**Hand-over note: solar aircraft for a rescue service**

I visited an integrator who provides a mountain rescue service with temporary mobile coverage. They need a solar-powered fixed-wing unmanned aircraft that stays over a valley all day with their relay on board. They will rig it at the service's own paved strip, fit the relay, and change batteries and damaged parts themselves with hand tools. They expect to take four a year.

What they need:

- **Size and mass:** 15 m span, 45 kg at take-off.
- **Payload:** up to 1 kg. The relay box is 120 × 62 × 26 mm and takes 10 W at 7.4 V. Its whip aerial must hang in free air on the underside.
- **Flight:** cruise at 65 km/h at 6,000 m. The limit is 16 m/s indicated.
- **Energy:** at least 2.2 kW of solar power in full sun, 2.4 kW of propulsion, and 43 V nominal to suit their ground equipment. Stored energy must cover two hours of cruise after sunset.
- **Strength:** 3 g in flight and on landing, with 0.7 m/s of sink.
- **Ground handling:** it takes off and lands on its own wheels. It must not go onto its nose, even if drag at the wheels reaches a quarter of the load on them.
- **Safety:** the ground crew must be able to stop every propeller at once, by hand or by radio, while the flight controls stay alive.
- **Weather:** −25 °C at height, strong sun, and dew when parked.
- **Transport:** everything goes in a trailer 5 m long inside.

Price matters moderately: this is a middle-priced aircraft. They pay for hours in the air and easy repair, not for finish. Processes and suppliers are ours to choose.

# The design

Positions are in millimetres: x aft from the wing's leading edge, z up from its flat underside.

## 1. Loads from a slow, light aircraft

My first mass estimate is 52 kg, so I size for about 510 N of weight rather than for the 45 kg target.

- **Landing at 3 g:** 3 × 510 / 2 gives about 760 N up on each main wheel. A quarter of that is 190 N aft. I add 100 N sideways.
- **Air pressure at 16 m/s:** ½ × 1.225 × 16² = 157 Pa. On 1.3 m² of tailplane, at a lift coefficient of 0.83, that is 170 N. I allow 70 N on each fin.

## 2. Four small drives spread along the wing

One propeller with the disc area of four 560 mm ones would be 1,120 mm across. With the thrust line 685 above the runway in the level attitude, it would clear the ground by only 125. Four small ones clear it by 405.

The pods stand at y = ±480 and ±1,440, which leaves 400 between blade tips. Each holds a 3.55 kg pack. At 3 g the packs alone take 3 × 35 N × (0.48 + 1.44) m = 200 N m off the bending at the wing's middle. A central fuselage would lose that relief.

Each motor gives 100 rpm/V, or 0.095 N m/A. At 14 A that is the 1.3 N m rated torque, so the propeller needs no gearbox.

## 3. Two booms, each with a fin and a tail wheel

The outer pods run on into 60 × 0.7 carbon tubes. Each takes half the tail load: 85 N × 2.32 m = 197 N m, or 103 MPa where the tube leaves its pod. A single boom of that tube would see twice the stress, and the fins' twist as well. Two carbon struts in a V carry each boom's yaw to the main spar.

The tailplane bridges the booms. Printed nylon nodes join boom, fin spar, tailplane and tail wheel.

## 4. A spar that comes apart for the trailer

The wing parts at the middle and at y = ±3,925.

- **Main spar:** 90 × 1 carbon tube. Joints slide 300 into each other with 0.2 of play.
- **Worst section:** the 87.8 × 1 joiner at the middle. Lift gives 760 N × 3.4 m = 2,580 N m. About 10 kg of wing and 15 kg of pods on each side take off some 1,500 N m. That leaves roughly 1,100 N m, or 190 MPa, to be proved by a load test.
- **Torque:** a round spar can turn in its joint. The plywood root rib therefore passes an estimated 56 N m to the rear spar, 310 behind: 56 / 0.31 = 180 N.
- **Retention:** an aluminium plate with four M4 screws holds each joint closed.

## 5. A wing made to carry cells

The upper skin is 1 mm hard foam on 3 mm foam ribs, with polyester film below. Skin and ailerons together carry 748 cells: 748 × 3.3 W = 2,468 W.

Each pod's tracker takes a quarter of the array in two strings of 90 to 96 cells. The larger quarter gives 192 × 3.3 = 634 W, against the tracker's 650 W.

## 6. Pods built round a flat keel

In an outer pod, a 3 mm plywood keel carries motor, pack, boom socket and wheel in one plane; an inner pod's keel carries motor and pack. Half bulkheads and 0.45 mm formed ASA shells brace it. Laminated shells would be lighter, but they need lay-up moulds and hand work for every shell. I accept the mass.

Two aluminium hangers, 310 apart, hold each pod. The wheel load puts 760 × 532 / 310 = 1,300 N on the front pair of M5 screws. Glued aluminium plates spread it into the plywood.

## 7. Wheels far enough forward

The aircraft balances at x = 281, about 580 over the runway. A wheel in the middle of its fairing, at x = 250, would give only atan(31 / 580) = 3°. Drag of a quarter of the load needs 14°.

The axle therefore stands at x = 120, which gives 15.5° level and about 20° tail down. A 1 kg relay moves the balance forward by at most 7, which leaves about 15°.

One weak spot remains at standstill: against chocks, thrust above 510 × 154 / 685 = 115 N can lift the tail, and the peak is an estimated 200 N. Nobody should have to stand behind turning propellers to hold the booms. From arming until the satellite receivers first show 2 m/s, the autopilot therefore keeps the motors to 70% of full speed, which gives 200 × 0.7² = 98 N. The cap then stays off until the next arming, so that a headwind can't bring it back in flight. After taxiing or a landing, the crew must therefore disarm and arm again before a run-up. The first run-up, with the booms tied down, is to check the estimate.

The foam tyres are the only springs. Half the aircraft at 0.7 m/s brings 6.4 J, so a tyre that peaks at 760 N must give about 17. The fairing clears the runway by about 40.

## 8. Light flaps with stiff hinge lines

Each surface turns on a 12 mm carbon tube that carries the horn's torque to its ribs. An aileron needs about 157 Pa × 0.32 m² × 0.165 m × 0.3 = 2.5 N m. The servo gives 2.5 N m rated and 3.5 N m peak through equal 40 mm arms, so there is little spare at full throw. The hinge moment must be measured before release; if it is higher, the aileron needs a stronger servo or less throw. Two servos share the elevator.

## 9. Stopping the propellers without losing control

Each motor has its own contactor. A stop receiver holds all four closed only while both stop buttons, on the outer pods under the wing's rear edge, and the crew's transmitter are released. The servos draw from two converters on separate fuses, so they stay alive.

Leads run through holes in the ribs and inside the booms, with latching plugs at the wing's joints, over each pod, in each boom's mouth and at both ends of the tailplane. Without the last two, the tail would travel in one piece, about 2.9 m wide, which is too wide for a road trailer. To join them, the crew hold a boom clear of the tailplane's pins and draw the plug out through an 18 mm hole in the fin. Its slack goes back into the fin. The relay lies on a deck behind its own hatch in the right inner pod, with its aerial below.

## 10. Making four a year

No part justifies a hard tool.

- **Laser-cut plywood and foam:** ribs, keels, bulkheads and trays. Tabs and slots place the bulkheads and trays.
- **Foam cut flat and rolled hot:** skins, leading edges and flaps. These keep to bends along the span.
- **Vacuum-formed ASA:** pods, booms, fins and wheel fairings, split at the middle and drafted to leave the buck. Both outer pods use the same shells.
- **Nylon powder printing:** tips, brackets, tail nodes and spinners.
- **6061-T6:** laser-cut hangers and horns, milled motor mounts, turned hubs and spar plugs.
- **5052-H32, 4 mm:** wheel legs, joggled on a brake.
- **Bought:** carbon tubes, solar modules, packs, motors, propellers, servos, electronics, tyres and fasteners.

A boom's fairing is fixed at its first former and slides on the other three, since ASA moves several millimetres over that length.

## Order of assembly

1. Thread ribs, hangers and brackets on the spars and bond them. Add struts, plugs and leads.
2. Bond on skins and modules, then the film. Hang the ailerons.
3. Build each pod on its keel and close the shells.
4. Join the centre wing and screw on the pods.
5. Join the elevator's plugs, bolt the tailplane between the booms, slide the booms into their sockets and fit two M5 bolts in each.
6. Slide on the outer panels and screw on the lock plates.
7. With the stop buttons pressed, load the packs, then fit hatches and propellers.

For service, packs, power units and relay come out through screwed hatches on the right. An inner pod comes off with four screws; an outer one must first be parted from its boom.

## Check against the brief

- **Span 15 m:** met, 14,999 mm.
- **Take-off mass 45 kg:** missed. The estimate is 52 kg with a 0.23 kg relay, plus about 2 kg of leads and 0.8 kg more for a full payload. Formed shells and 14.2 kg of packs are the main causes. Leads and a full payload also raise the loads above by about 5%. That is about 55 kg in all, and no cheap change saves 10 kg. Laminated shells would save an estimated 2 kg. Packs for the bare two hours would save 14.2 × 1.4 / 3.4 = 5.8 kg, but they lie 944 ahead of the balance point, which would move aft by 5.8 × 944 / 49.2 = 111 of the 0.14 × 1,100 = 154 that keep the aircraft stable. Even both leave about 47 kg, so I keep the packs. Will the buyer accept 55 kg, or pay for laminated shells and a new balance to reach 53 kg?
- **Relay, 1 kg and 10 W:** met for the box, 62 wide on an 80 deck, for the supply, 10 / 7.4 = 1.4 A from a 5 A output, and for the aerial, which hangs about 85 below the pod. The hook-and-loop pads that hold 1 kg at 3 g are to be tested.
- **Solar power 2.2 kW:** not shown. The cells are rated at 2,468 W, so heat, the skin's curve and the trackers may take no more than 1 − 2,200 / 2,468 = 11%. These losses must be worked out, and more efficient cells fitted if they are larger: the wing and the trackers' 80 V leave little room for more of them.
- **Propulsion 2.4 kW at 43 V:** met, 4 × 600 W.
- **Cruise 65 km/h at 6,000 m:** to be tested. It is about 13 m/s indicated.
- **16 m/s limit:** to be tested. Aileron reversal is estimated at 26 m/s.
- **Two hours after sunset:** to be tested. 3,400 Wh allows 1,700 W, against an estimated need near 1 kW.
- **3 g and 0.7 m/s of sink:** to be tested. The keels' thin lower edges are the weak spot, with an estimated 1.8 times the landing load before they buckle.
- **No nosing over:** met by calculation on landing with the tail down, 196 against 0.25 × 565 = 141. With the tail up it isn't shown: 154 against 0.25 × 580 = 145 leaves only 9, on an estimated balance point. The loaded aircraft must be weighed, and the axle moved forward if it balances ahead of 120 + 145 = 265. Drag that high at full thrust with the tail up would need the elevator's help: its moment at that speed is to be worked out, then tested, and the thrust cut if it falls short. Until then take-offs must keep the tail down, where the same drag leaves 510 × (0.196 − 0.25 × 0.565) = 28 N m and an estimated 200 N of peak thrust takes 200 × 0.105 = 21 N m. Once the wing carries a quarter of the weight, only 28 × 0.75 = 21 N m is left, and the elevator must help there too: also to be worked out and tested. Standing run-ups from a fresh arming are met by calculation, with thrust capped at 98 N against 115 N.
- **Stopping all propellers:** met, by button or radio.
- **−25 °C, sun and dew:** to be tested.
- **5 m trailer:** met. The longest piece is a centre half with its joiner, 4,224 mm. The tail parts into two booms of about 3.4 m and a tailplane of 2.9 m, and no piece is more than about 1.3 m across.
- **Repair with hand tools:** met for pods, panels, packs and the tailplane. Bonded skins and control surfaces need bench work, so this stays open: will the buyer change the whole panel, centre half, boom or tailplane instead?
- **Middle price:** not costed. Parts and working hours must be priced before release.

The model that follows still misses the 45 kg. I won't release the aircraft for building until the buyer has answered on the mass and on repairs.

design.py (build123d, millimetres) builds the pieces and their assembly, and ends with product, the parts list, where each made piece names the folder of its shop programs. Its other words: bodies: what moves as one, the first standing still; joins: how the copies of a body hold; joints: a tree, each at 0 in the pose drawn; loops: pins that close a linkage; rolls: how it runs on the floor; cables: drawn only; order: each copy with the way it comes from, and how far; show: about six seconds of the product at work; along: threaded on before the wire is fixed; yearly: how many are made in a year; spec: the ratings, loads, sizes and flows of such a product; drives: what moves each axis; tools: tool points with their payload; balances: it walks, flies, swims or balances. Part 1 of 5:

FILE: design.py
"""Solar-electric twin-boom UAV: 15 m span, four tractor propellers, ailerons, elevator and two rudders.

Sizes are in the airframe's axes: x aft from the wing's leading edge, y along the span (left is -y), z up from the
wing's flat underside. STANCE sets the airframe nose-up on its four wheels.

It balances 281 behind the leading edge, about 14% of the chord ahead of its neutral point. Limit loads: 3 g in flight
and on landing (0.7 m/s of sink), 170 N on the tailplane, 70 N on each fin, 100 N sideways and 190 N aft on each main
wheel, 16 m/s indicated. The main wheels stand so far ahead of the balance point that neither their drag on landing nor
full thrust on the take-off run tips it forward. For a run-up at standstill the autopilot caps the thrust.
"""
import functools
import math
from itertools import groupby, pairwise

from build123d import *

SIDES = (-1, 1)                     # left, right
BOND = 0.15                         # glue line between a frame and its skin
SLIP = 0.2                          # play of a tube in a cut hole
SKIN = 1
FILM = 0.025                        # polyester covering of the underside
FOAM, THIN_PLY, PLY, KEEL, LOAD_PLY = 3, 1.5, 2, 3, 3       # ribs, webs, load ribs and formers, keels, load formers
CARBON_DENSITY = 0.00155            # grams a cubic millimetre

# ---- Wing
HALF_SPAN, BREAK, SEAM = 7500, 3925, 0.5
CENTRE_LENGTH, PANEL_LENGTH = BREAK - 2 * SEAM, 3354
SHARP_EDGE, EDGE_CUT, EDGE_STRIP = 1112, 12, 16     # the skins would meet at SHARP_EDGE: the chord is 1100
AEROFOIL = [(SHARP_EDGE, 0, 0), (770, 84, 2500), (550, 119, 2200), (350, 132, 1700), (190, 126, 700), (85, 102, 300),
            (24, 71, 110), (-6, 40, 22), (14, 13, 30), (90, 0, 550), (160, 0, 0)]       # corners: x, z, radius
NOSE_SEAM = (5, 0.63)               # the leading edge meets the upper skin so far past that corner
SEAM_STRIP = (16, 2)                # both sheets lap on it
FILM_LAP = 18
TIP_SCALE, TAPER_CENTRE = 0.62, (210, 95)
MAIN_SPAR, MAIN_D, MAIN_WALL, MAIN_TIP_D = (330, 64), 90, 1, 38
REAR_SPAR, REAR_D, REAR_WALL = (640, 52), 20, 0.5
PLUG_IN, REAR_PLUG_IN, OUTER_WALL = 300, 100, 0.8                     # telescoping spar joints
OUTER_MAIN_D, OUTER_REAR_D = MAIN_D - 2 * MAIN_WALL - SLIP, REAR_D - 2 * REAR_WALL - SLIP
INNER_Y, OUTER_Y = 480, 1440        # pods
CENTRE_RIBS = [240, 720, 960, 1200, *(OUTER_Y + 276 * k for k in range(1, 9))]
PANEL_RIBS = [280 * k for k in range(1, 12)]
BAY_RIB = 6                         # this panel rib closes the aileron bay
SOLAR_WAY, SIGNAL_WAY, NOSE_WAY, WAY_Z = 435, 550, 225, 70            # cable ways through the ribs
RIB_HOLES, RIB_RIM, RIB_HOLE_R = (115, NOSE_WAY, SOLAR_WAY, SIGNAL_WAY, 715, 810, 895), 12, 46
LOAD_WAYS = dict.fromkeys((SOLAR_WAY, SIGNAL_WAY), 22)                # radius of the holes between the spars of a load rib or root rib
DOUBLER = (270, 684)                # over a pod the load rib is a sandwich: rib, hangers and foam core, doubler
SADDLE_SLOT = [(300, 52), (340, 52), (480, 38), (640, 34), (678, 10)]  # opening in the film over each pod: x, half width
SADDLE_PLY, SADDLE_LAP = 1.5, 9     # the plate that closes that opening
SADDLE_ENDS = (SADDLE_SLOT[0][0] - SADDLE_LAP, SADDLE_SLOT[-1][0] + SADDLE_LAP)
HANGER, HANGER_RING, HANGER_END, HANGER_TONGUE = 5, 4, -30, (-6, 30)  # the tongue's edges are measured from its spar
HANGER_BOLT_AT, HANGER_PITCH, HANGER_PLATE = (12, -16), 20, (40, 26, 2)
MAIN_BOLTS, REAR_BOLTS = ([(x + HANGER_BOLT_AT[0] + way * HANGER_PITCH / 2, HANGER_BOLT_AT[1]) for way in SIDES] for x, _ in (MAIN_SPAR, REAR_SPAR))
SWAY_AHEAD, SWAY_WEB, SPIGOT_D, SPIGOT_LENGTH = 15.5, 8, 12, 8        # a pod's former stands so far ahead of each spar
SWAY_RIB = (3, 10)                  # round the main saddle
MAIN_TONGUE, REAR_TONGUE, SPIGOT_PLAY = 22, 20, 0.4
SWAY_FACE = LOAD_PLY / 2 + SLIP - SWAY_AHEAD                          # front of a bracket's web, from its spar
MAIN_SPIGOT, REAR_SPIGOT = (38, -22), (20, -20)                       # from the pod's middle; height
SPIGOTS = {MAIN_SPAR[0] - SWAY_AHEAD: MAIN_SPIGOT, REAR_SPAR[0] - SWAY_AHEAD: REAR_SPIGOT}
# Two struts in a V carry a boom's yaw from the rear brackets to the main spar
STRUT_D, STRUT_Z, STRUT_SPREAD, STRUT_APEX = 10, 8, 200, 630
STRUT_SEAT, STRUT_WALL, STRUT_FROM = 46, 2, 22                        # glued length; where a strut begins, from the apex
STRUT_ANGLE, STRUT_REACH = math.degrees(math.atan2(STRUT_SPREAD, STRUT_APEX - MAIN_SPAR[0])), math.hypot(STRUT_SPREAD, STRUT_APEX - MAIN_SPAR[0])
STRUT_LENGTH, STRUT_TOP = round(STRUT_REACH + STRUT_SEAT / 2 - STRUT_FROM), STRUT_Z + STRUT_D / 2 + STRUT_WALL
STRUT_NOTCH = (600, REAR_SPAR[0] + SWAY_FACE + SLIP)                  # in the load rib
CONNECTOR_D = {SOLAR_WAY: 20, SIGNAL_WAY: 25}                         # at each joint of the harness
BOOM_CONNECTOR_D, ELEVATOR_CONNECTOR_D, CONNECTOR_LIP, CONNECTOR_ENDS = 20, 14, 3, (-12, 22)
POD_CONNECTOR, BOOM_CONNECTOR = 20, 12                                # right of a keel; over a boom's axis
LOCK_X, LOCK_PITCH, LOCK_BAR, LOCK_PLATE = 490, 30, 10, (56, 36, 2)   # plate across each wing joint
LOCK_Y, LOCK_BAR_LENGTH = SEAM + PLY + LOCK_BAR / 2, LOCK_PITCH + 14
LAMP_D, LAMP_Z, LAMP_FROM, LAMP_TO = 14, 40, -4, 26
LAMP_Y = -CENTRE_RIBS[0] + (FOAM + LAMP_D) / 2
LAMP_ALONG, LAMP_HOLE = BREAK - SEAM + LAMP_Y, LAMP_D + 1             # in the left leading edge
TIP_ROWS = [(0, 76.5, 769, 36.1), (70, 118, 773, 42), (130, 212, 778, 55), (175, 355, 783, 74), (205, 520, 787, 95),
            (220, 660, 790, 112)]   # raked tip: y, nose, sharp edge, underside
PRINT_WALL, TIP_SPLIT = 1, 430      # printed in two lengths

# ---- Solar array: 748 cells
CELL, CELL_PITCH, CELL_CORNER, CELL_TAB, MODULE = 125, 126, 14, 24, 1
BLOCK_PITCH, BLOCKS, CELLS_FROM = 780, 5, 50
CENTRE_BLOCK, MID_BLOCK, TIP_BLOCK, AILERON_BLOCK = (6, 8), (15, 5), (11, 4), (15, 1)       # along the span, along the chord
MID_BLOCK_Y, TIP_BLOCK_Y = 30, 1955
LEAD_X, LEAD_D = 442.5, 8           # holes under the modules, between two bends of the skin
CENTRE_LEADS = [CENTRE_LENGTH / 2 + BLOCK_PITCH * (k - BLOCKS // 2) for k in range(BLOCKS)]
PANEL_LEADS = [MID_BLOCK_Y + 1.5 * CELL_PITCH, TIP_BLOCK_Y + 0.5 * CELL_PITCH]

# ---- Control surfaces: nose radius, chord behind the hinge
AILERON, ELEVATOR, RUDDER = (21, 165), (13, 120), (14, 210)
AILERON_X = SHARP_EDGE - 175        # hinge at the panel's root
AILERON_ENDS = (4, PANEL_RIBS[BAY_RIB] - 6)
AILERON_HINGES, ELEVATOR_HINGES, RUDDER_HINGES = (100, 540, 980, 1420, 1860), (-1300, -580, 0, 580, 1300), (-150, 170, 500, 790)
AILERON_HORN, ELEVATOR_HORN, RUDDER_HORN = 1000, 560, 150
AILERON_CELLS, AILERON_LEAD = (22, 985), (70, 100)      # front and middle of the cell row; hole under it
HINGE_TUBE, HINGE_WALL = 12, 0.5    # each surface's spar: it turns in the brackets and takes the horn's torque to the ribs
HINGE_WIDTH, HINGE_PLAY, HINGE_REACH, HINGE_EYE, FLAP_RIB_PITCH = 6, 0.5, 28, 17, 225
SHROUD, TOP_SHROUD = 18, 8          # fixed skins end so far ahead of a hinge
AILERON_THROW, ELEVATOR_THROW, RUDDER_THROW = 20, 20, 25
LINK, CRANK, HORN, HORN_WIDTH = 100, 40, 3, 14      # parallel linkage from servo to horn
SERVO, SERVO_AXIS = (40, 20, 36), 10                # standard servo case; its shaft stands 10 from one end
SERVO_SCREWS = [(x, z) for x in (-14, 34) for z in (-5, 5)]           # standard servo flange, 48 x 10
SERVO_TOP, SERVO_FLANGE, SERVO_SEAT, SERVO_FRAME = -4.5, 2.5, -14.5, 9       # along the shaft, from the middle of the arm
SERVO_RIB = SERVO_SEAT - SERVO_FRAME - PLY / 2
BALL_D, BALL_Y, ARM_SLOT = 5.5, 6.5, (36, 8)
HORN_FOOT, HORN_HUB = (20, 12), 21  # glued between two ribs and round the tube
SERVO_FLOOR = [(-HINGE_REACH - THIN_PLY, -70), (-HINGE_REACH - THIN_PLY, 85), (-132, 62), (-220, -12), (-220, -37)]       # under an aileron's servo, from its horn
SERVO_HATCH, SERVO_HATCH_AT, COVER_LAP, COVER = (60, 64), (10, 17), 8, 0.3      # along the chord and along the shaft
COVER_SEATS = {"aileron": (AILERON[0] + FILM, 0), "elevator": (20.5, 3.96), "rudder": (18.65, 2.46)}       # the skin's depth under the shaft, and its slope

# ---- Pods and booms. Rows: x, bottom, top, half width, height of the widest line
POD_WALL, TAIL_WALL, HATCH_GAP = 0.45, 0.35, 0.2
THRUST_Z, NOSE_X, POD_END = 175, -1150, 1100
INNER_POD = [(NOSE_X, 131, 219, 44, THRUST_Z), (-1060, 84, 254, 62, 170), (-950, 42, 273, 73, 161), (-870, 17, 272, 75, 151),
             (-730, -24, 243, 75, 110), (-560, -70, 180, 75, 58), (-400, -104, 120, 75, 9), (-230, -130, 84, 75, -36),
             (-60, -148, 60, 73, -46), (120, -155, 48, 70, -50), (400, -130, 32, 61, -45), (650, -74, 18, 40, -27), (800, -22, 8, 12, -8)]
OUTER_POD = [(NOSE_X, 131, 219, 44, THRUST_Z), (-1060, 78, 256, 66, 170), (-950, 28, 277, 85, 161), (-870, 3, 282, 90, 151),
             (-730, -38, 270, 90, 110), (-560, -116, 215, 90, 58), (-400, -202, 132, 90, 9), (-230, -272, 86, 90, -42),
             (-60, -320, 61, 90, -84), (170, -342, 45, 90, -105), (450, -322, 30, 90, -105), (780, -268, 17, 88, -100), (POD_END, -228, 8, 84, -95)]
BOOM = [(POD_END + 3, -228, 8, 84, -95), (1530, -196, 14, 74, -88), (2330, -155, 5, 60, -73), (3030, -135, 0, 53, -67),
        (3300, -126, -3, 50, -66), (3470, -117, -13, 42, -66), (3553, -96, -36, 19, -66)]
LOFT_STEP, ARCH_LEAN = 50, 0.05
WHEEL_X = 120                       # the main wheel stands in the front of its spat instead of the middle, against nosing over
NOSE_FORMER, BAY_FORMER = -1099, -900
INNER_FORMERS, OUTER_FORMERS = (NOSE_FORMER, BAY_FORMER, -200, 100, *SPIGOTS), (NOSE_FORMER, BAY_FORMER, -200, WHEEL_X, *SPIGOTS, 1050)
SPINE_FROM, SPINE_D, SPINE_Z, SPINE_END = -201, 30, -47, 630          # tube along an inner pod; in an outer one it is the boom's socket
INNER_WAY, OUTER_WAY, WAY_D = (38, -60), (54, -68), 22                # cable holes in the formers
BOOM_FORMERS = (1110, 1700, 2450, 3180)
FORMER_RIM, LOAD_RIM, FORMER_TAB, KEEL_RIM, SADDLE_GAP = 13, 18, 14, 15, 1
RAIL, FIN_RAIL = (10, 8), (5, 12)   # both half shells lap on a rail behind each seam: width and depth
TOP, BELLY = 1, 0
RAILS_FROM = NOSE_FORMER - PLY / 2
INNER_RAILS = [(TOP, RAILS_FROM, -66), (BELLY, RAILS_FROM, 740)]      # seam, from, to
OUTER_RAILS = [(TOP, RAILS_FROM, -4), (BELLY, RAILS_FROM, -110), (BELLY, 615, POD_END)]
BOOM_RAILS = [(TOP, POD_END + 4, 3186), (BELLY, POD_END + 4, 3350)]
BOOM_SLIDE = 0.6                    # all formers but the first slide on the tube, as the fairing grows with heat
BAY_CENTRE, BAY_TILT, BAY_CLEAR = (-560, 58), -17, 54                 # battery bay
# Windows in the keels: from, to; over (1) or under (-1) the battery bay, over the spine (2), or as high as there is room (0)
NOSE_WINDOWS = [(-1075, -1002, 0), (-988, -915, 0), (-380, -215, 1), (-885, -715, -1), (-700, -540, -1), (-525, -380, -1)]
INNER_WINDOWS = [*NOSE_WINDOWS, (-185, -85, 2), (-185, -50, 0), (-35, 18, 0), (33, 85, 0), (115, 200, 0), (215, 300, 0)]
OUTER_WINDOWS = [*NOSE_WINDOWS, (-365, -215, -1), (-185, -20, 2), (-185, -15, 0), (0, 80, 0), (330, 465, 0), (480, 610, 0), (640, 830, 0), (845, 1035, 0)]
LEG_WINDOW_D, LEG_WINDOW_AT = 140, (228, -198)                        # round, since this bay carries the wheel's load to the main hanger
# Along the belly's slot no rail holds an outer keel's lower edge, so two stringers keep it straight
STRINGER, STRINGER_TAB, STRINGER_TAB_PITCH = (285, 10), 10, 240
STRINGERS = [Pos(-55, -282) * Rot(0, 0, -4.5), Pos(470, -286) * Rot(0, 0, 1.5)]       # ahead of the wheel and behind it
VENT, VENT_AT = (46, 30), (-1075, 168)
# Hatches, on the right side: middle, size, and the screws along each long edge; one more stands at each end
BAY = Pos(*BAY_CENTRE) * Rot(0, 0, BAY_TILT)
BAY_HATCH, AVIONICS_HATCH = (BAY * Pos(0, 7), (650, 126), (-170, 0, 170)), (Pos(-37, -60), (270, 112), (-50, 50))
HATCH_LAP, HATCH_CORNER, HATCH_HOLE = 20, 36, 3.6
ANCHOR_BASE, ANCHOR_BOSS = (20, 12, 0.8), (6, 4.5)      # a two-lug anchor nut
HATCH_WASHER, WASHER_SQUEEZE = (8, 1), 0.15         # rubber, so that no screw head cracks the thin cover
OUTLET, OUTLETS_AT = (70, 12), [(255, t) for t in (-15, 7, 29)]       # the cooling air leaves behind the power units
ACCESS_D = 14                       # holes for the key
PACK, PACK_AT, STRAPS, STRAP = (356, 72, 80), -108, (-195, -15), (20, 1)
PACK_LIFT = 3
TRAY_ENDS, TRAY_TABS, TRAY_TAB, TRAY_RIM = (-343, 386.4), (-315, PACK_AT, 110, 320), 20, 11      # from former to former
TRAY_WINDOWS = [(-332, -276), (-264, -212), (-178, -111), (-99, -32), (2, 86), (98, 182), (194, 278), (290, 374)]
BOARD, BOARD_AT, BOARD_HOLES, BOARD_POST = (96, 60, 1.6), 185, (86, 50), 9
BOARD_PLUGS = {"battery": (-38, 0), "contactor": (19, 2), "motor": (38, 0), "solar": (-27, 20), "converter": (4, 20), "signal": (22, 21), "throttle": (32, 21)}
PLUG_PITCHES = {"battery": 7.2, "contactor": 7.2, "motor": 7.2, "solar": 5, "converter": 5, "signal": 2.5, "throttle": 2.5}       # XT60, XT30 and JST XH
# The power units lie on the right of the keel, behind the bay's hatch: size, and place in the bay
ESC, ESC_AT = (70, 36, 14), (-280, 70)
TRACKER, TRACKER_AT = (120, 62, 22), (-130, 76)
CONVERTER, CONVERTER_AT = (64, 34, 14), (20, 64)
CONTACTOR, CONTACTOR_AT = (50, 30, 14), (128, 62)
ISOLATOR, ISOLATOR_AT = (36, 26, 20), (280, 5)
TRACKER_FAN = (40, 10)
# Avionics and payload lie on a deck along each inner pod's spine, behind a hatch of their own: size, and place in the pod
DECK, DECK_AT, DECK_FACE = (297.8, 80), (-50, -60), SPINE_D / 2 + THIN_PLY
AUTOPILOT, AUTOPILOT_AT = (84, 44, 16), (-92, -45)
DISTRIBUTOR, DISTRIBUTOR_AT = (66, 40, 16), (22, -45)
RADIO, RADIO_AT = (56, 28, 11), (-80, -84)
RECEIVER, RECEIVER_AT = (46, 26, 12), (30, -84)
RELAY, RELAY_AT = (120, 62, 26), (-75, -60)
CUT_RECEIVER_AT = (38, -60)
GNSS, GNSS_AT, GNSS_NOTCH = (36, 12), (-45, 49), (40, 5.5)            # it looks up through each inner pod's crest; radius and depth of the notch
WHIP_D, WHIP_HOLE, WHIP_BASE, WHIPS_AT, WHIP_NOTCH = 3, 3.5, (8, 16), (400, 520), (6, 2)       # aerials under each inner pod
TELEMETRY_WHIP, RECEIVER_WHIP, BAND_WHIP = 175, 70, 95
STOP_AT, STOP_FACE, STOP_PLATE, STOP_HOLE, STOP_THREAD, STOP_LENGTH = (1028, -100), 83, (30, 2.5), 24, 16, 28       # on the right of each outer pod

# ---- Propeller drive
MOTOR_X, MOTOR_D, MOTOR_LENGTH, MOTOR_BASE, SHAFT_D = -1130, 60, 52, 9, 8
MOTOR_PCD, MOUNT_D, MOUNT_PLATE, MOUNT_CHEEK, MOUNT_BOLTS = 30, 64, 3, (22, 52, 5), (-16, 16)     # motor face: four M4 on a 30 circle
MOUNT_BOLT_X, MOUNT_VENT, MOUNT_VENT_AT = 16, 10, 22
MOUNT_SCREWS = [(MOTOR_X + MOUNT_BOLT_X, THRUST_Z + dz) for dz in MOUNT_BOLTS]
PROP_HUB, PROP_HUB_D, SHAFT_END, DRIVE_PINS = 14, 34, 32, 11
BLADE = [(12, 24, 11, 12), (45, 32, 8, 36), (90, 50, 6, 32), (150, 52, 4.5, 21), (210, 40, 3, 15), (255, 26, 2, 12.5), (280, 9, 1.2, 11.5)]       # radius, chord, thickness, angle
BLADE_ANGLES = (14, 0, 10, -6)
SPINNER_D, SPINNER_LENGTH, SPINNER_WALL = 66, 96, 1.2

# ---- Undercarriage
AXLE, WHEEL_D, TYRE_WIDTH, HUB_D, HUB_WIDTH = (WHEEL_X, -435), 150, 26, 36, 26
BEARING, INNER_RING_D, SPACER_D = (8, 19, 6), 11.5, 11                # ball bearing 698
LEG, LEG_GAP, LEG_WIDTHS, LEG_TOP, LEG_KNEE, LEG_FOOT, LEG_BEND = 4, 17, (64, 52, 24), 200, 108, 15, 5
LEG_BOLTS = [(-24, 128), (24, 128), (-12, 188), (12, 188)]            # from the axle
LEG_TIP, LEG_TAPER = 40, 138        # its width at the top, and the height from which it narrows
LEG_FLARE = (68, 87, 113, 121)      # heights: it widens under its two bends and again over them
LEG_HOLE_D, LEG_HOLE_AT = 24, 168   # lightening hole
LEG_NOTCH = AXLE[1] + LEG_TOP + 1   # the former over the wheel is cut away for the legs up to here
FORMER_TIE, FORMER_TIE_AT = (60, LOAD_RIM), (WHEEL_X, LEG_NOTCH + LOAD_RIM / 2)       # one on each of its faces
SPAT_ROWS = [(-453, 215, 33, 2.6), (-300, 335, 36, 1.9)]              # z, half length, half width, fullness
SPAT_RAKE = 4                       # its floor rises aft, and clears the runway by 45 when the tail is down
SPAT_X, SPAT_FLOOR_X, AXLE_HOLE, KEEL_FLOOR = 250, 230, 20, SPAT_ROWS[1][0] + 3
FINGER_ENDS, FINGER_TIP, FINGER_FLARE = (25, 300), 18, 10             # the keel's two fingers, where they stand on the spat's floor
BELLY_SLOT = [(-140, -360, 0), (-92, -304, 14), (60, -316, 200), (250, -314, 400), (450, -302, 300), (596, -290, 14), (650, -360, 0)]
TAIL_AXLE, TAIL_WHEEL = (3644, -185), (60, 16)
TAIL_SLEEVE_D, FORK_CHEEK, FORK_GAP, FORK_WIDTH = 6, 3.5, TAIL_WHEEL[1] + 1, 26

# ---- Tail
BOOM_Z, BOOM_D, BOOM_WALL, BOOM_TUBE, BOOM_BOLTS = -68, 60, 0.7, (800, 3464), (870, 990)
SOCKET_D, LEAD_HOLE = 62, 10        # the tail's leads enter the socket from above
SOCKET_KEY, BOOM_KEY = 12, (6, 10)  # notches that clock the cross holes: the socket's on the keel, the tube's in the tail node
BOOM_SLEEVE, BOLT_HOLE = (8, 1.35, 59.4), 5.5       # outside, wall, length; clearance for M5
FIN_ORIGIN, FIN_LEAN, FIN_REAR = (3790, 110), 14, 15                  # on the rudder's hinge line; half thickness at the shroud
FIN_ROWS = [(-300, -520, 24), (0, -515, 24), (350, -464, 23), (650, -386, 21), (820, -312, 19)]      # height, nose, half thickness
FIN_FORM = [(0, 0), (0.012, 0.22), (0.06, 0.5), (0.18, 0.8), (0.44, 1)]       # share of the chord, share of the thickness
CAP_ROWS = [(820, -312, 1), (862, -272, 0.88), (898, -200, 0.68), (924, -115, 0.45), (940, -50, 0.22)]       # height, nose, share of the thickness
FIN_RIBS, FIN_SPAR, FIN_SPAR_D, FIN_SPAR_FROM, FIN_WAY = (60, 400, 620, FIN_ROWS[-1][0] - FOAM / 2), -160, 20, -190, -75
PITOT_AT, PITOT_D, PITOT_OUT, PITOT_IN = (3686, 993), 8, 250, 50      # at the top of the right fin, clear of the wing's and the propellers' wash
PITOT_SCREW = (40, 9.5)             # behind the socket's mouth; height of its boss
RUDDER_FROM, RUDDER_TOP, RUDDER_RAKE = -215, 945, 18
BOOM_TONGUE = [(3190, 12), (3215, -6), (3330, -15), (3450, -26), (3510, -40), (3540, -66), (3510, -92), (3465, -104), (3410, -112), (3350, -140)]
NODE_FROM, NODE_WALL, NODE_CAP, NODE_HALF = 3360, 2, 6, 13
NODE_STRUT, NODE_BOX, NODE_BOX_END, FIN_HOLE = 20, 58, -165, 18
STAB_X, STAB_Z, STAB_HALF, STAB_HINGE = 3335, 200, 1414, 340
STAB_INCIDENCE = -5                 # about its rear spar: it trims in cruise with 7 degrees of elevator
STAB_HALF_SECTION = [(STAB_HINGE - SHROUD, 14.2, 0), (190, 24.5, 1700), (80, 24, 550), (24, 17, 170), (0, 9.5, 11)]
STAB_SEAM = (2, 0.66)
STAB_SPARS, STAB_SPAR_D, STAB_WAY = (80, 190), 30, 245
STAB_RIBS = (-1135, -860, -290, 0, 290, 860, 1135)
PLUG_D, PLUG_LENGTH, PLUG_NECK, PLUG_PIN, PLUG_THREAD = 28.9, 25, 16, 12, 12
PLUG_BORE, PLUG_FLOOR = 27, 4       # it is a cup where it is glued into the spar
PLUG_SHOULDER, PLUG_REACH = (OUTER_Y - STAB_HALF + way * NODE_HALF for way in SIDES)

# ---- Frames
WHEELBASE, WHEEL_STEP = TAIL_AXLE[0] - AXLE[0], TAIL_AXLE[1] - AXLE[1]
PITCH = math.atan2(WHEEL_STEP, WHEELBASE) + math.asin((WHEEL_D - TAIL_WHEEL[0]) / 2 / math.hypot(WHEELBASE, WHEEL_STEP))
STANCE = Pos(AXLE[0], 0, WHEEL_D / 2) * Rot(0, math.degrees(PITCH), 0) * Pos(-AXLE[0], 0, -AXLE[1])
UPRIGHT = Rot(90, 0, 0)             # ribs, keels and shells are drawn from the side: X aft, Y up, Z to the left
ACROSS = Rot(0, -90, 0)             # formers: X to the left, Y up, Z forward
FLIP = Rot(180, 0, 0)
STAB = Pos(STAB_X + STAB_SPARS[1], 0, STAB_Z) * Rot(0, STAB_INCIDENCE, 0) * Pos(-STAB_SPARS[1], 0, 0)
SPAT_FLOOR = Pos(SPAT_FLOOR_X - SPAT_X, SPAT_ROWS[0][0] - AXLE[1]) * Rot(0, 0, SPAT_RAKE)       # in a spat
FIN = Pos(*FIN_ORIGIN) * Rot(0, 0, -FIN_LEAN)
SWEEP = (SHARP_EDGE - TAPER_CENTRE[0]) * (1 - TIP_SCALE) / PANEL_LENGTH       # of the panel's trailing edge
DIHEDRAL = TAPER_CENTRE[1] * (1 - TIP_SCALE) / PANEL_LENGTH                   # of its underside


def aileron_frame(side):
    """In a panel: X aft, Y along the hinge towards the right, Z square to the underside."""
    up, hinge = Vector(0, -side * DIHEDRAL, 1), Vector(-side * SWEEP, 1, side * DIHEDRAL)
    return Plane((AILERON_X, 0, AILERON[0]), x_dir=hinge.cross(up), z_dir=up).location


def spot(frame, *point):
    return (frame * Pos(*point)).position


# ================================================================ outlines

def flat(points, plane=Plane.XY):
    return [plane.from_local_coords((p[0], p[1])) for p in points]


def rounded(corners, plane=Plane.XY):
    """Lines through corners (x, y, radius), joined by tangent arcs."""
    points, edges = flat(corners, plane), []
    start = points[0]
    for a, b, c, (_, _, radius) in zip(points, points[1:], points[2:], corners[1:]):
        back, on = (a - b).normalized(), (c - b).normalized()
        half = math.radians(back.get_angle(on)) / 2
        tangent = radius / math.tan(half)
        edges.append(Edge.make_line(start, b + back * tangent))
        start = b + on * tangent
        if radius:
            edges.append(Edge.make_three_point_arc(b + back * tangent, b + (back + on).normalized() * radius * (1 / math.sin(half) - 1), start))
    return [*edges, Edge.make_line(start, points[-1])]


def inset(corners, depth):
    """The same corners, so much further inside; they run from the tail over the top and round the nose."""
    points = flat(corners)
    normals = [Vector(a.Y - b.Y, b.X - a.X).normalized() for a, b in pairwise(points)]
    moved = [p + (m + n) * depth / (1 + m.dot(n)) for p, m, n in zip(points, [normals[0], *normals], [*normals, normals[-1]])]
    return [(p.X, p.Y, radius and radius - depth) for p, (_, _, radius) in zip(moved, corners)]


def between(a, b, share):
    return a[0] + (b[0] - a[0]) * share, a[1] + (b[1] - a[1]) * share, 0


def closed(*runs):
    """A face from runs of edges that follow each other, with straight lines from one to the next."""
    edges = []
    for run, following in zip(runs, [*runs[1:], runs[0]]):
        edges += run
        if (run[-1] @ 1 - following[0] @ 0).length > 1e-4:
            edges.append(Edge.make_line(run[-1] @ 1, following[0] @ 0))
    return Face(Wire(edges))


def band(outside, inside):
    """The section of a sheet between two runs of edges that go the same way."""
    return Face(Wire([*outside, Edge.make_line(outside[-1] @ 1, inside[-1] @ 1), *inside[::-1], Edge.make_line(inside[0] @ 0, outside[0] @ 0)]))


def station(y):
    return Plane.XZ.offset(-y)


def sheet_section(corners, y, depths=(0, SKIN)):
    return band(*(rounded(inset(corners, depth), station(y)) for depth in depths))


def smooth(rows, x):
    """The row at x, on curves that pass through the given rows and never overshoot them."""
    rates = [[(v - u) / (b[0] - a[0]) for u, v in zip(a, b)] for a, b in pairwise(rows)]
    slopes = [rates[0], *([2 * p * q / (p + q) if p * q > 0 else 0 for p, q in zip(a, b)] for a, b in pairwise(rates)), rates[-1]]
    k = min(max(sum(row[0] <= x for row in rows) - 1, 0), len(rows) - 2)
    step = rows[k + 1][0] - rows[k][0]
    t = (x - rows[k][0]) / step
    return [(1 + 2 * t) * (1 - t) ** 2 * a + t * (1 - t) ** 2 * step * p + t * t * (3 - 2 * t) * b + t * t * (t - 1) * step * q
            for a, b, p, q in zip(rows[k], rows[k + 1], slopes[k], slopes[k + 1])]


def steps(start, end, step=LOFT_STEP):
    count = round((end - start) / step)
    return [start + (end - start) * k / count for k in range(count + 1)]


def arch(plane, low, high, height, middle, fullness=2):
    """Half a rounded section, standing on the plane's x axis from low to high; it leans in at its feet, for draft."""
    lean, points = ARCH_LEAN * height, []
    for k in range(13):
        turn = k * math.pi / 12
        rise = abs(math.sin(turn)) ** (2 / fullness) if 0 < k < 12 else 0
        half = middle - low if k < 6 else high - middle
        points.append((middle - (half - lean * rise) * math.copysign(abs(math.cos(turn)) ** (2 / fullness), math.cos(turn)), height * rise))
    ways = [(plane.x_dir * lean + plane.y_dir * way * height) * math.pi / 12 for way in (1, -1)]
    return Edge.make_spline(flat(points, plane), ways, parameters=list(range(13)), scale=False)


def plate(outline, thickness):
    with BuildPart() as part:
        extrude(outline, thickness / 2, dir=(0, 0, 1), both=True)
    return part.part


def tube(outside, wall, length):
    with BuildPart() as part:
        with BuildSketch():
            Circle(outside / 2)
            Circle(outside / 2 - wall, mode=Mode.SUBTRACT)
        extrude(amount=length)
    return part.part


def mirrored(piece, about):
    with BuildPart() as part:
        mirror(piece, about)
    return part.part


ON_FLOOR = (Align.CENTER, Align.CENTER, Align.MIN)
HANGING = (Align.CENTER, Align.CENTER, Align.MAX)
CORNER = (Align.MIN, Align.MIN)


# ================================================================ wing

def aerofoil(y=None):
    """Corners of the centre wing, or of an outer panel at y from its root."""
    if y is None:
        return AEROFOIL
    share, (cx, cz) = 1 - (1 - TIP_SCALE) * y / PANEL_LENGTH, TAPER_CENTRE
    return [(cx + (x - cx) * share, cz + (z - cz) * share, radius * TIP_SCALE) for x, z, radius in AEROFOIL]


def short_of_edge(corners, distance):
    return between(corners[0], corners[1], distance / (corners[0][0] - corners[1][0]))


def top_corners(y=None):
    corners, (k, share) = aerofoil(y), NOSE_SEAM
    return [short_of_edge(corners, EDGE_CUT), *corners[1:k + 1], between(corners[k], corners[k + 1], share)]


def nose_corners(y=None):
    corners, (k, share) = aerofoil(y), NOSE_SEAM
    return [between(corners[k], corners[k + 1], share), *corners[k + 1:]]


def top_height(corners, x):
    return min((b[1] + (a[1] - b[1]) * (x - b[0]) / (a[0] - b[0]) for a, b in pairwise(corners[:8])))


def main_spar_d(y):
    return OUTER_MAIN_D + (MAIN_TIP_D - OUTER_MAIN_D) * y / PANEL_LENGTH


def web_x(y):
    """Front of the web that carries the aileron's hinges."""
    return AILERON_X - SWEEP * y - (HINGE_REACH + THIN_PLY) * math.hypot(1, SWEEP)


def seam_of(corners):
    """At the front end of a skin, X along it and Y outward."""
    (x0, z0, _), (x1, z1, _) = corners[-1], corners[-2]
    return Pos(x0, z0) * Rot(0, 0, math.degrees(math.atan2(z1 - z0, x1 - x0)))


def seam_notch(corners):
    with BuildSketch() as notch:
        with Locations(seam_of(corners)):
            Rectangle(SEAM_STRIP[0] + 2 * SLIP, 2 * (SKIN + BOND + SEAM_STRIP[1]) + SLIP)
    return notch.sketch


def seam_strip(length):
    with BuildSketch() as outline:
        Rectangle(SEAM_STRIP[0], length)
    return plate(outline.sketch, SEAM_STRIP[1])


def make_centre_strip():
    return seam_strip(CENTRE_LENGTH)


def make_panel_strip():
    return seam_strip(PANEL_LENGTH)


def rib_outline(thickness, y=None, short=False, way_r=None):
    """A rib of the centre wing, or of a panel at y; short in front of the aileron. way_r: the radius of each cable way, if they are small."""
    far, near = (None, None) if y is None else (y + thickness / 2, y - thickness / 2)
    corners = aerofoil(far)
    floor = corners[0][1]
    tail = web_x(far) if short else corners[0][0] - EDGE_CUT - EDGE_STRIP - 2 * BOND
    skin_line = rounded(inset([short_of_edge(corners, EDGE_CUT), *corners[1:]], SKIN + BOND))
    rebate = (skin_line[-1] @ 1).X
    with BuildSketch() as outline:
        add(closed(skin_line, [Edge.make_line((rebate, (skin_line[-1] @ 1).Y), (rebate + 2, (skin_line[-1] @ 1).Y))],
                   [Edge.make_line((rebate + 2, floor), ((skin_line[0] @ 0).X, floor))]))
        with Locations((tail, -10)):
            Rectangle(SHARP_EDGE, 200, align=CORNER, mode=Mode.SUBTRACT)
        add(seam_notch(top_corners(far)), mode=Mode.SUBTRACT)
        with Locations(MAIN_SPAR):
            Circle(((MAIN_D if y is None else main_spar_d(near)) + SLIP) / 2, mode=Mode.SUBTRACT)
        with Locations(REAR_SPAR):
            Circle(((REAR_D if y is None else OUTER_REAR_D) + SLIP) / 2, mode=Mode.SUBTRACT)
        for x in RIB_HOLES:
            top = top_height(corners, x)
            radius = math.floor(min((top - floor) / 2 - RIB_RIM, RIB_HOLE_R, x - corners[7][0] - 45, tail - x - RIB_RIM))
            if way_r and x in way_r:
                with Locations((x, WAY_Z)):
                    Circle(way_r[x], mode=Mode.SUBTRACT)
            elif radius >= 10:
                with Locations((x, round((top + floor) / 2))):
                    Circle(radius, mode=Mode.SUBTRACT)
    return outline.sketch


def wing_rib(thickness, y=None, short=False, way_r=None):
    return plate(rib_outline(thickness, y, short, way_r), thickness)


def make_centre_rib():
    return wing_rib(FOAM)


def make_end_rib():
    """Its cable ways take the harness's connectors."""
    return wing_rib(PLY, way_r={x: (d + SLIP) / 2 for x, d in CONNECTOR_D.items()})


def load_outline(start=-10, end=SHARP_EDGE):
    """The rib over a pod, rebated for the saddle plate and notched for the strut node."""
    with BuildSketch() as outline:
        add(rib_outline(PLY, way_r=LOAD_WAYS))
        for (front, rear), height in ((SADDLE_ENDS, SADDLE_PLY), (STRUT_NOTCH, STRUT_TOP + BOND)):
            with Locations(((front + rear) / 2, 0)):
                Rectangle(rear - front + SLIP, 2 * height, mode=Mode.SUBTRACT)
        with Locations((start, -10)):
            Rectangle(end - start, 200, align=CORNER, mode=Mode.INTERSECT)
    return outline.sketch


def make_load_rib():
    return plate(load_outline(), PLY)


def make_load_doubler():
    return plate(load_outline(*DOUBLER), PLY)


def make_load_core():
    """Fills the sandwich from hanger to hanger."""
    with BuildSketch() as outline:
        add(load_outline(MAIN_SPAR[0] + HANGER_TONGUE[1] + 1, REAR_SPAR[0] + HANGER_TONGUE[0] - 1))
        for spar, d in ((MAIN_SPAR, MAIN_D), (REAR_SPAR, REAR_D)):
            with Locations(spar):
                Circle(d / 2 + HANGER_RING + 2 * SLIP, mode=Mode.SUBTRACT)
    return plate(outline.sketch, HANGER)


def make_root_rib():
    """The main spar can turn in its joint, so this rib takes the panel's torque to the rear spar."""
    return wing_rib(PLY, PLY / 2, short=True, way_r=LOAD_WAYS)


def make_panel_rib(k):
    return wing_rib(FOAM, PANEL_RIBS[k], short=k < BAY_RIB)


def make_tip_rib():
    return wing_rib(PLY, PANEL_LENGTH - PLY / 2)


def make_centre_spar():
    return tube(MAIN_D, MAIN_WALL, CENTRE_LENGTH)


def make_centre_rear_spar():
    return tube(REAR_D, REAR_WALL, CENTRE_LENGTH)


def make_spar_joiner():
    return tube(OUTER_MAIN_D, MAIN_WALL, 2 * PLUG_IN)


def make_rear_joiner():
    return tube(OUTER_REAR_D, MAIN_WALL, 2 * REAR_PLUG_IN)


JOINT_BORE = OUTER_MAIN_D - 2 * MAIN_WALL


def make_spar_bulkhead():
    """Keeps a spar round where the joint pries on it."""
    with BuildSketch() as outline:
        Circle((JOINT_BORE - SLIP) / 2)
        Circle(JOINT_BORE / 2 - LOAD_RIM, mode=Mode.SUBTRACT)
    return plate(outline.sketch, LOAD_PLY)


def make_panel_spar():
    """Parallel where it plugs into the centre spar, tapered from the panel's root."""
    outside = [(OUTER_MAIN_D / 2, -PLUG_IN), (OUTER_MAIN_D / 2, 0), (MAIN_TIP_D / 2, PANEL_LENGTH)]
    with BuildPart() as spar:
        with BuildSketch(Plane.XZ):
            Polygon(*outside, *[(r - OUTER_WALL, z) for r, z in outside[:0:-1]], *[(JOINT_BORE / 2, z) for _, z in outside[1::-1]], align=None)
        revolve(axis=Axis.Z)
    return spar.part


def make_panel_rear_spar():
    return tube(OUTER_REAR_D, REAR_WALL, PANEL_LENGTH + REAR_PLUG_IN)


def make_centre_skin():
    with BuildPart() as skin:
        extrude(sheet_section(top_corners(), 0), CENTRE_LENGTH, dir=(0, 1, 0))
        with Locations([(LEAD_X, y) for y in CENTRE_LEADS]):
            Cylinder(LEAD_D / 2, 200, align=ON_FLOOR, mode=Mode.SUBTRACT)
    return skin.part


def make_right_centre_nose():
    with BuildPart() as nose:
        extrude(sheet_section(nose_corners(), 0), CENTRE_LENGTH, dir=(0, 1, 0))
    return nose.part


def make_left_centre_nose():
    with BuildPart() as nose:
        add(make_right_centre_nose())
        with Locations(Plane.YZ.location * Pos(LAMP_ALONG, LAMP_Z)):
            Cylinder(LAMP_HOLE / 2, 40, mode=Mode.SUBTRACT)
    return nose.part


def bay_outline(ahead):
    """The aileron's bay in plan, from so far ahead of the hinge."""
    end = PANEL_RIBS[BAY_RIB] - FOAM / 2
    with BuildSketch() as bay:
        Polygon((AILERON_X - ahead + SWEEP * 10, -10), (SHARP_EDGE + 10, -10), (SHARP_EDGE + 10, end), (AILERON_X - ahead - SWEEP * end, end), align=None)
    return bay.sketch


@functools.cache
def make_right_panel_skin():
    with BuildPart() as skin:
        loft([sheet_section(top_corners(y), y) for y in (0, PANEL_LENGTH)], ruled=True)
        extrude(bay_outline(TOP_SHROUD), 200, dir=(0, 0, 1), mode=Mode.SUBTRACT)
        with Locations([(LEAD_X, y) for y in PANEL_LEADS]):
            Cylinder(LEAD_D / 2, 200, align=ON_FLOOR, mode=Mode.SUBTRACT)
    return skin.part


def make_left_panel_skin():
    return mirrored(make_right_panel_skin(), Plane.XZ)


def make_right_panel_nose():
    with BuildPart() as nose:
        loft([sheet_section(nose_corners(y), y) for y in (0, PANEL_LENGTH)], ruled=True)
    return nose.part


def make_left_panel_nose():
    return mirrored(make_right_panel_nose(), Plane.XZ)


def lock_holes(*ys):
    return [(LOCK_X + way * LOCK_PITCH / 2, y) for y in ys for way in SIDES]


def make_centre_film():
    front = AEROFOIL[-1][0] - FILM_LAP
    with BuildSketch() as film:
        with Locations((front, 0)):
            Rectangle(SHARP_EDGE - EDGE_CUT - front, CENTRE_LENGTH, align=CORNER)
        with Locations([(0, y - SEAM) for y in (INNER_Y, OUTER_Y)]):
            Polygon(*[(x, -half) for x, half in SADDLE_SLOT], *SADDLE_SLOT[::-1], align=None, mode=Mode.SUBTRACT)
        with Locations(lock_holes(LOCK_Y - SEAM, CENTRE_LENGTH - LOCK_Y + SEAM)):
            Circle(2.5, mode=Mode.SUBTRACT)
    return plate(film.sketch, FILM)


def make_panel_film():
    root, tip = aerofoil(0), aerofoil(PANEL_LENGTH)
    opening = spot(aileron_frame(1), SERVO_HATCH_AT[0] - LINK, AILERON_HORN + SERVO_HATCH_AT[1], -AILERON[0])
    with BuildSketch() as film:
        Polygon((root[-1][0] - FILM_LAP, 0), (root[0][0] - EDGE_CUT, 0), (tip[0][0] - EDGE_CUT, PANEL_LENGTH), (tip[-1][0] - FILM_LAP, PANEL_LENGTH), align=None)
        add(bay_outline(SHROUD), mode=Mode.SUBTRACT)
        with Locations((opening.X, opening.Y)):
            RectangleRounded(*SERVO_HATCH, COVER_LAP, rotation=math.degrees(math.atan(SWEEP)), mode=Mode.SUBTRACT)
        with Locations(lock_holes(LOCK_Y - SEAM)):
            Circle(2.5, mode=Mode.SUBTRACT)
    return plate(film.sketch, FILM)


EDGE_SLOPE = AEROFOIL[1][1] / (SHARP_EDGE - AEROFOIL[1][0])
EDGE_SECTION = [(0, 0), *[(-x, round((EDGE_CUT + x) * EDGE_SLOPE - SKIN - BOND, 1)) for x in (0, EDGE_STRIP)], (-EDGE_STRIP, 0)]
PANEL_EDGE_LENGTH = PANEL_LENGTH - PANEL_RIBS[BAY_RIB] + 2
PANEL_EDGE_X = (SHARP_EDGE - EDGE_CUT - AILERON_X) / math.hypot(1, SWEEP)       # behind the aileron's hinge line, and along it
PANEL_EDGE_Y = (PANEL_LENGTH + PANEL_RIBS[BAY_RIB]) / 2 * math.hypot(1, SWEEP) - PANEL_EDGE_X * SWEEP


def edge_strip(length):
    with BuildPart() as strip:
        with BuildSketch(Plane.XZ):
            Polygon(*EDGE_SECTION, align=None)
        extrude(amount=length / 2, both=True)
    return strip.part


def make_centre_edge():
    return edge_strip(CENTRE_LENGTH)


def make_panel_edge():
    return edge_strip(PANEL_EDGE_LENGTH)


def tip_section(y, nose, tail, floor, wall):
    share = (tail - nose) / (SHARP_EDGE - AEROFOIL[7][0])
    corners = [(tail + (x - SHARP_EDGE) * share, floor + z * share, radius * share) for x, z, radius in AEROFOIL]
    top = short_of_edge(corners, 8 + 7 * wall)
    return closed(rounded(inset([top, *corners[1:-1], (top[0], floor, 0)], wall), station(y)))


TIP_STATIONS = (0, 35, 70, 100, 130, 155, 175, 192, 205, 214, 220)
TIP_WEBS = [(TIP_SPLIT, 2 * PRINT_WALL), (590, PRINT_WALL)]
TIP_FLANGE, TIP_HOLLOW = 2, 200     # glued to the tip rib; solid further out


@functools.cache
def wing_tip():
    rows = [smooth(TIP_ROWS, y) for y in TIP_STATIONS]
    with BuildPart() as room:           # the wall thickens where the tip curls up
        loft([tip_section(y, nose + y / 35, tail, floor, PRINT_WALL * (1 + (y / TIP_STATIONS[-1]) ** 3)) for y, nose, tail, floor in rows])
        split(bisect_by=Plane.XZ.offset(-TIP_FLANGE), keep=Keep.BOTTOM)
        split(bisect_by=Plane.XZ.offset(-TIP_HOLLOW), keep=Keep.TOP)
        for x, thickness in TIP_WEBS:
            with Locations((x, 0)):
                Box(thickness, 500, 500, mode=Mode.SUBTRACT)
    with BuildPart() as tip:
        loft([tip_section(*row, 0) for row in rows])
        add(room.part, mode=Mode.SUBTRACT)
        extrude(tip_section(*TIP_ROWS[0], 7), 2 * TIP_FLANGE, dir=(0, 1, 0), mode=Mode.SUBTRACT)
    return tip.part


def tip_length(keep):
    with BuildPart() as tip:
        add(wing_tip())
        split(bisect_by=Plane.YZ.offset(TIP_SPLIT), keep=keep)
    return tip.part


def make_right_tip_front():
    return tip_length(Keep.BOTTOM)


def make_right_tip_rear():
    return tip_length(Keep.TOP)


def make_left_tip_front():
    return mirrored(make_right_tip_front(), Plane.XZ)


def make_left_tip_rear():
    return mirrored(make_right_tip_rear(), Plane.XZ)


def hanger(spar, spar_d, bolts):
    """A ring bonded round a spar, with a tongue that reaches down into the pod and carries its weight; tapped M5."""
    (front, rear), end = HANGER_TONGUE, HANGER_END - spar[1]
    with BuildSketch() as outline:
        Circle(spar_d / 2 + HANGER_RING)
        Polygon((front, 0), (front, end), (rear, end), (rear, -spar[1]), (HANGER_BOLT_AT[0], 0), align=None)
        fillet(outline.vertices().filter_by(lambda v: v.Y < -12), 4)
        Circle((spar_d + SLIP) / 2, mode=Mode.SUBTRACT)
        with Locations([(x - spar[0], z - spar[1]) for x, z in bolts]):
            Circle(2.5, mode=Mode.SUBTRACT)
    return plate(outline.sketch, HANGER)

def make_main_hanger():
    return hanger(MAIN_SPAR, MAIN_D, MAIN_BOLTS)


def make_rear_hanger():
    return hanger(REAR_SPAR, REAR_D, REAR_BOLTS)


def make_hanger_plate():
    """Glued to the keel; spreads the load of a hanger's screws into the plywood."""
    with BuildSketch() as outline:
        RectangleRounded(*HANGER_PLATE[:2], 4)
        with GridLocations(HANGER_PITCH, 0, 2, 1):
            Circle(BOLT_HOLE / 2, mode=Mode.SUBTRACT)
    return plate(outline.sketch, HANGER_PLATE[2])


def sway_bracket(spar, spar_d, spigot, width, tongue, wall, wrap):
    """Bonded to a spar on each side of a hanger. The pod slides aft onto its spigot, which holds it in roll and yaw."""
    face, drop = Plane.YZ.offset(SWAY_FACE), spigot[1] - spar[1]
    side = [(tongue / 2, drop), (tongue / 2, 2 * SADDLE_PLY - spar[1]), (width / 2, -spar_d / 2 - wall), (width / 2, -spar_d / 4)]
    with BuildPart() as bracket:
        Cylinder(spar_d / 2 + wall, width, rotation=(90, 0, 0))
        if not wrap:
            Cylinder(spar_d / 2 + wall + SWAY_RIB[1], SWAY_RIB[0], rotation=(90, 0, 0))
            split(bisect_by=Plane.XY.offset(-spar_d / 8), keep=Keep.BOTTOM)
        with BuildSketch(face):
            Polygon(*side, *[(-y, z) for y, z in side[::-1]], align=None)
            with Locations((0, drop)):
                Circle(tongue / 2)
        extrude(amount=SWAY_WEB)
        with BuildSketch(face):
            with Locations((0, drop)):
                Circle(SPIGOT_D / 2)
        extrude(amount=-SPIGOT_LENGTH)
        chamfer(bracket.edges().filter_by(GeomType.CIRCLE).filter_by(lambda e: math.isclose(e.radius, SPIGOT_D / 2)).sort_by(Axis.X)[0], 2)
        Cylinder((spar_d + SLIP) / 2, 2 * width, rotation=(90, 0, 0), mode=Mode.SUBTRACT)
    return bracket.part


def make_main_sway_bracket():
    return sway_bracket(MAIN_SPAR, MAIN_D, MAIN_SPIGOT, width=44, tongue=MAIN_TONGUE, wall=1.8, wrap=False)


def make_rear_sway_bracket():
    return sway_bracket(REAR_SPAR, REAR_D, REAR_SPIGOT, width=REAR_TONGUE, tongue=REAR_TONGUE, wall=3, wrap=True)


def bracket_slots(spar, spigot, tongue):
    """In plan: room for two sway brackets' webs, and for their spigots to pass."""
    with BuildSketch() as slots:
        with Locations([(spar[0] + SWAY_FACE + SWAY_WEB / 2, way * spigot[0]) for way in SIDES]):
            Rectangle(SWAY_WEB + SLIP, tongue + SLIP)
            Rectangle(SWAY_WEB / 2 + SPIGOT_LENGTH + 2 * SLIP, SPIGOT_D + 4 * SLIP, align=(Align.MAX, Align.CENTER))
    return slots.sketch


def make_saddle_plate():
    """Let into the wing's underside over a pod. Its slots place and clock both hangers and all four sway brackets while their glue sets."""
    halves = [(x, half + SADDLE_LAP) for x, half in ((SADDLE_ENDS[0], SADDLE_SLOT[0][1]), *SADDLE_SLOT[1:-1], (SADDLE_ENDS[1], SADDLE_SLOT[-1][1]))]
    with BuildSketch() as outline:
        Polygon(*[(x, -half) for x, half in halves], *halves[::-1], align=None)
        for spar, spigot, tongue in ((MAIN_SPAR, MAIN_SPIGOT, MAIN_TONGUE), (REAR_SPAR, REAR_SPIGOT, REAR_TONGUE)):
            add(bracket_slots(spar, spigot, tongue), mode=Mode.SUBTRACT)
            with Locations((spar[0] + sum(HANGER_TONGUE) / 2, -(KEEL + HANGER) / 2)):
                Rectangle(HANGER_TONGUE[1] - HANGER_TONGUE[0] + SLIP, HANGER + SLIP, mode=Mode.SUBTRACT)
        for x, d in CONNECTOR_D.items():
            with Locations((x, POD_CONNECTOR)):
                Circle((d + SLIP) / 2, mode=Mode.SUBTRACT)
    return plate(outline.sketch, SADDLE_PLY)


def strut_frame(side):
    """From the V's apex: Z along the strut on that side, X down."""
    return Pos(STRUT_APEX, 0, STRUT_Z) * Rot(0, 0, 180 - side * STRUT_ANGLE) * Rot(0, 90, 0)


def strut_groove():
    """Across a strut; open below, so that it is laid in."""
    with BuildSketch() as groove:
        SlotCenterPoint((STRUT_D / 2, 0), (0, 0), STRUT_D + SLIP)
    return groove.sketch


def make_strut_node():
    """Lies on the saddle plate, clasps both rear sway brackets and takes the rear ends of both struts."""
    face, lug = REAR_SPAR[0] + SWAY_FACE, REAR_SPIGOT[0] + REAR_TONGUE / 2 + 10
    width, height = STRUT_D + 2 * STRUT_WALL, STRUT_TOP - SADDLE_PLY
    bar = [(STRUT_NOTCH[0] + 1, REAR_SPIGOT[0]), (face - SPIGOT_LENGTH, lug), (face + SWAY_WEB, lug), (face + SWAY_WEB, REAR_SPIGOT[0]), (face, REAR_SPIGOT[0])]
    with BuildPart() as node:
        with BuildSketch(Plane.XY.offset(SADDLE_PLY)):
            Polygon(*bar[::-1], *[(x, -y) for x, y in bar], align=None)
            for side in SIDES:
                with Locations(Pos(STRUT_APEX, 0) * Rot(0, 0, 180 - side * STRUT_ANGLE) * Pos(STRUT_FROM, 0)):
                    Rectangle(STRUT_SEAT, width, align=(Align.MIN, Align.CENTER))
            add(bracket_slots(REAR_SPAR, REAR_SPIGOT, REAR_TONGUE), mode=Mode.SUBTRACT)
        extrude(amount=height)
        for side in SIDES:
            with BuildSketch(Plane(strut_frame(side)).offset(STRUT_FROM - SLIP)):
                add(strut_groove())
            extrude(amount=2 * STRUT_SEAT, mode=Mode.SUBTRACT)
    return node.part


def make_right_strut_saddle():
    """Bonded under the main spar, on whose axis its origin lies."""
    origin, radius = Pos(-MAIN_SPAR[0], -STRUT_SPREAD, -MAIN_SPAR[1]), (MAIN_D + SLIP) / 2
    with BuildPart() as seat:
        Cylinder(radius + 3, 40, rotation=(90, 0, 0))
        split(bisect_by=Plane.XY.offset(-MAIN_D / 3), keep=Keep.BOTTOM)
        with BuildSketch(Plane.XY.offset(STRUT_Z - STRUT_D / 2 - MAIN_SPAR[1])):
            Rectangle(STRUT_SEAT, STRUT_D + 2 * STRUT_WALL, rotation=-STRUT_ANGLE)
        extrude(amount=MAIN_D / 4)
        Cylinder(radius, 2 * STRUT_SEAT, rotation=(90, 0, 0), mode=Mode.SUBTRACT)
        with BuildSketch(Plane(origin * strut_frame(1)).offset(STRUT_REACH)):
            add(strut_groove())
        extrude(amount=STRUT_SEAT, both=True, mode=Mode.SUBTRACT)
    return seat.part


def make_left_strut_saddle():
    return mirrored(make_right_strut_saddle(), Plane.XZ)


def make_strut():
    return tube(STRUT_D, REAR_WALL, STRUT_LENGTH)


def make_connector(d):
    """A socket with its plug latched in; the flange bears on the back of a panel at Z = 0."""
    back, front = CONNECTOR_ENDS
    with BuildPart() as connector:
        with Locations((0, 0, back)):
            Cylinder(d / 2 - 1, front - back, align=ON_FLOOR)
        chamfer(connector.edges().filter_by(GeomType.CIRCLE), 1)
        Cylinder(d / 2 + CONNECTOR_LIP, 2, align=HANGING)
        Cylinder(d / 2, PLY, align=ON_FLOOR)
    return connector.part


def make_lock_bar():
    with BuildPart() as bar:
        Box(LOCK_BAR_LENGTH, LOCK_BAR, LOCK_BAR, align=ON_FLOOR)
        with GridLocations(LOCK_PITCH, 0, 2, 1):
            Cylinder(2, LOCK_BAR, align=ON_FLOOR, mode=Mode.SUBTRACT)       # M4
    return bar.part


def make_lock_plate():
    with BuildSketch() as outline:
        RectangleRounded(*LOCK_PLATE[:2], 6)
        with GridLocations(LOCK_PITCH, 2 * LOCK_Y, 2, 2):
            Circle(2.25, mode=Mode.SUBTRACT)
    return plate(outline.sketch, LOCK_PLATE[2])


def make_lamp():
    with BuildPart() as lamp:
        Cylinder(LAMP_D / 2, LAMP_TO - LAMP_FROM, align=ON_FLOOR)
        fillet(lamp.edges().sort_by(Axis.Z)[0], 4)
    return lamp.part


# ================================================================ solar modules

def cell_pattern(block, place):
    """Cells with cropped corners and the tabs that link them; place(along the chord, along the span) gives x and y."""
    (columns, rows), c, far = block, CELL_CORNER, CELL - CELL_CORNER
    near_tab, far_tab = (CELL - CELL_TAB) / 2, (CELL + CELL_TAB) / 2
    cell = [(c, 0), (far, 0), (CELL, c), (CELL, far), (far, CELL), (c, CELL), (0, far), (0, c)]
    row_tab = [(far, near_tab), (CELL_PITCH + c, near_tab), (CELL_PITCH + c, far_tab), (far, far_tab)]
    column_tab = [(v, u) for u, v in row_tab[::-1]]
    faces = [Face(Wire.make_polygon([place(u + row * CELL_PITCH, v + column * CELL_PITCH) for u, v in shape]))
             for column in range(columns) for row in range(rows)
             for shape in [cell, *[row_tab] * (row < rows - 1), *[column_tab] * (column < columns - 1)]]
    with BuildSketch() as pattern:
        add(faces)
    return pattern.sketch


@functools.cache
def chord_x(run, y):
    """x of the point so far along the upper skin from the front of the cells."""
    corners = top_corners(y)
    line = Wire(rounded(corners[::-1]))
    return line.position_at(run + CELLS_FROM - top_corners()[-1][0], position_mode=PositionMode.LENGTH).X


def wing_module(block, start=None):
    length = block[0] * CELL_PITCH - (CELL_PITCH - CELL)
    ends = (None, None) if start is None else (start, start + length)
    first = -length / 2 if start is None else start

    def place(u, v):
        a, b = (chord_x(u, y) for y in ends)
        return a + (b - a) * v / length, first + v

    with BuildPart() as module:
        loft([sheet_section(top_corners(None if start is None else y), y, (-BOND - MODULE, -BOND)) for y in (first - 5, first + length + 5)], ruled=True)
        extrude(cell_pattern(block, place), 200, dir=(0, 0, 1), mode=Mode.INTERSECT)
    return module.part


def make_centre_module():
    return wing_module(CENTRE_BLOCK)


@functools.cache
def make_right_mid_module():
    return wing_module(MID_BLOCK, MID_BLOCK_Y)


def make_left_mid_module():
    return mirrored(make_right_mid_module(), Plane.XZ)


@functools.cache
def make_right_tip_module():
    return wing_module(TIP_BLOCK, TIP_BLOCK_Y)


def make_left_tip_module():
    return mirrored(make_right_tip_module(), Plane.XZ)


def make_aileron_module():
    with BuildPart() as module:
        extrude(cell_pattern(AILERON_BLOCK, lambda u, v: (u, v - (AILERON_BLOCK[0] * CELL_PITCH - 1) / 2)), MODULE, dir=(0, 0, 1))
    return module.part


# ================================================================ control surfaces: hinge along Y, X aft, horn towards -Z

def wedge_angle(flap):
    return 2 * math.degrees(math.atan((flap[0] - SKIN) / (flap[1] + 1)))


def flap_line(flap, depth, plane):
    """From the trailing edge over the top, round the nose and back; an aileron's underside lies level."""
    radius, wedge = flap[0] - depth, wedge_angle(flap)
    upper = wedge if flap == AILERON else wedge / 2
    length = flap[1] if depth <= SKIN else (radius - 1) / math.tan(math.radians(wedge / 2))
    top, bottom = (Vector(0, way * radius).rotate(Axis.Z, angle) for way, angle in ((1, -upper), (-1, wedge - upper)))
    tails = [p + Vector(length, 0).rotate(Axis.Z, angle) for p, angle in ((top, -upper), (bottom, wedge - upper))]
    a, b, c, d, e = (plane.from_local_coords(p) for p in (tails[0], top, Vector(-radius, 0), bottom, tails[1]))
    return [Edge.make_line(a, b), Edge.make_three_point_arc(b, c, d), Edge.make_line(d, e)]
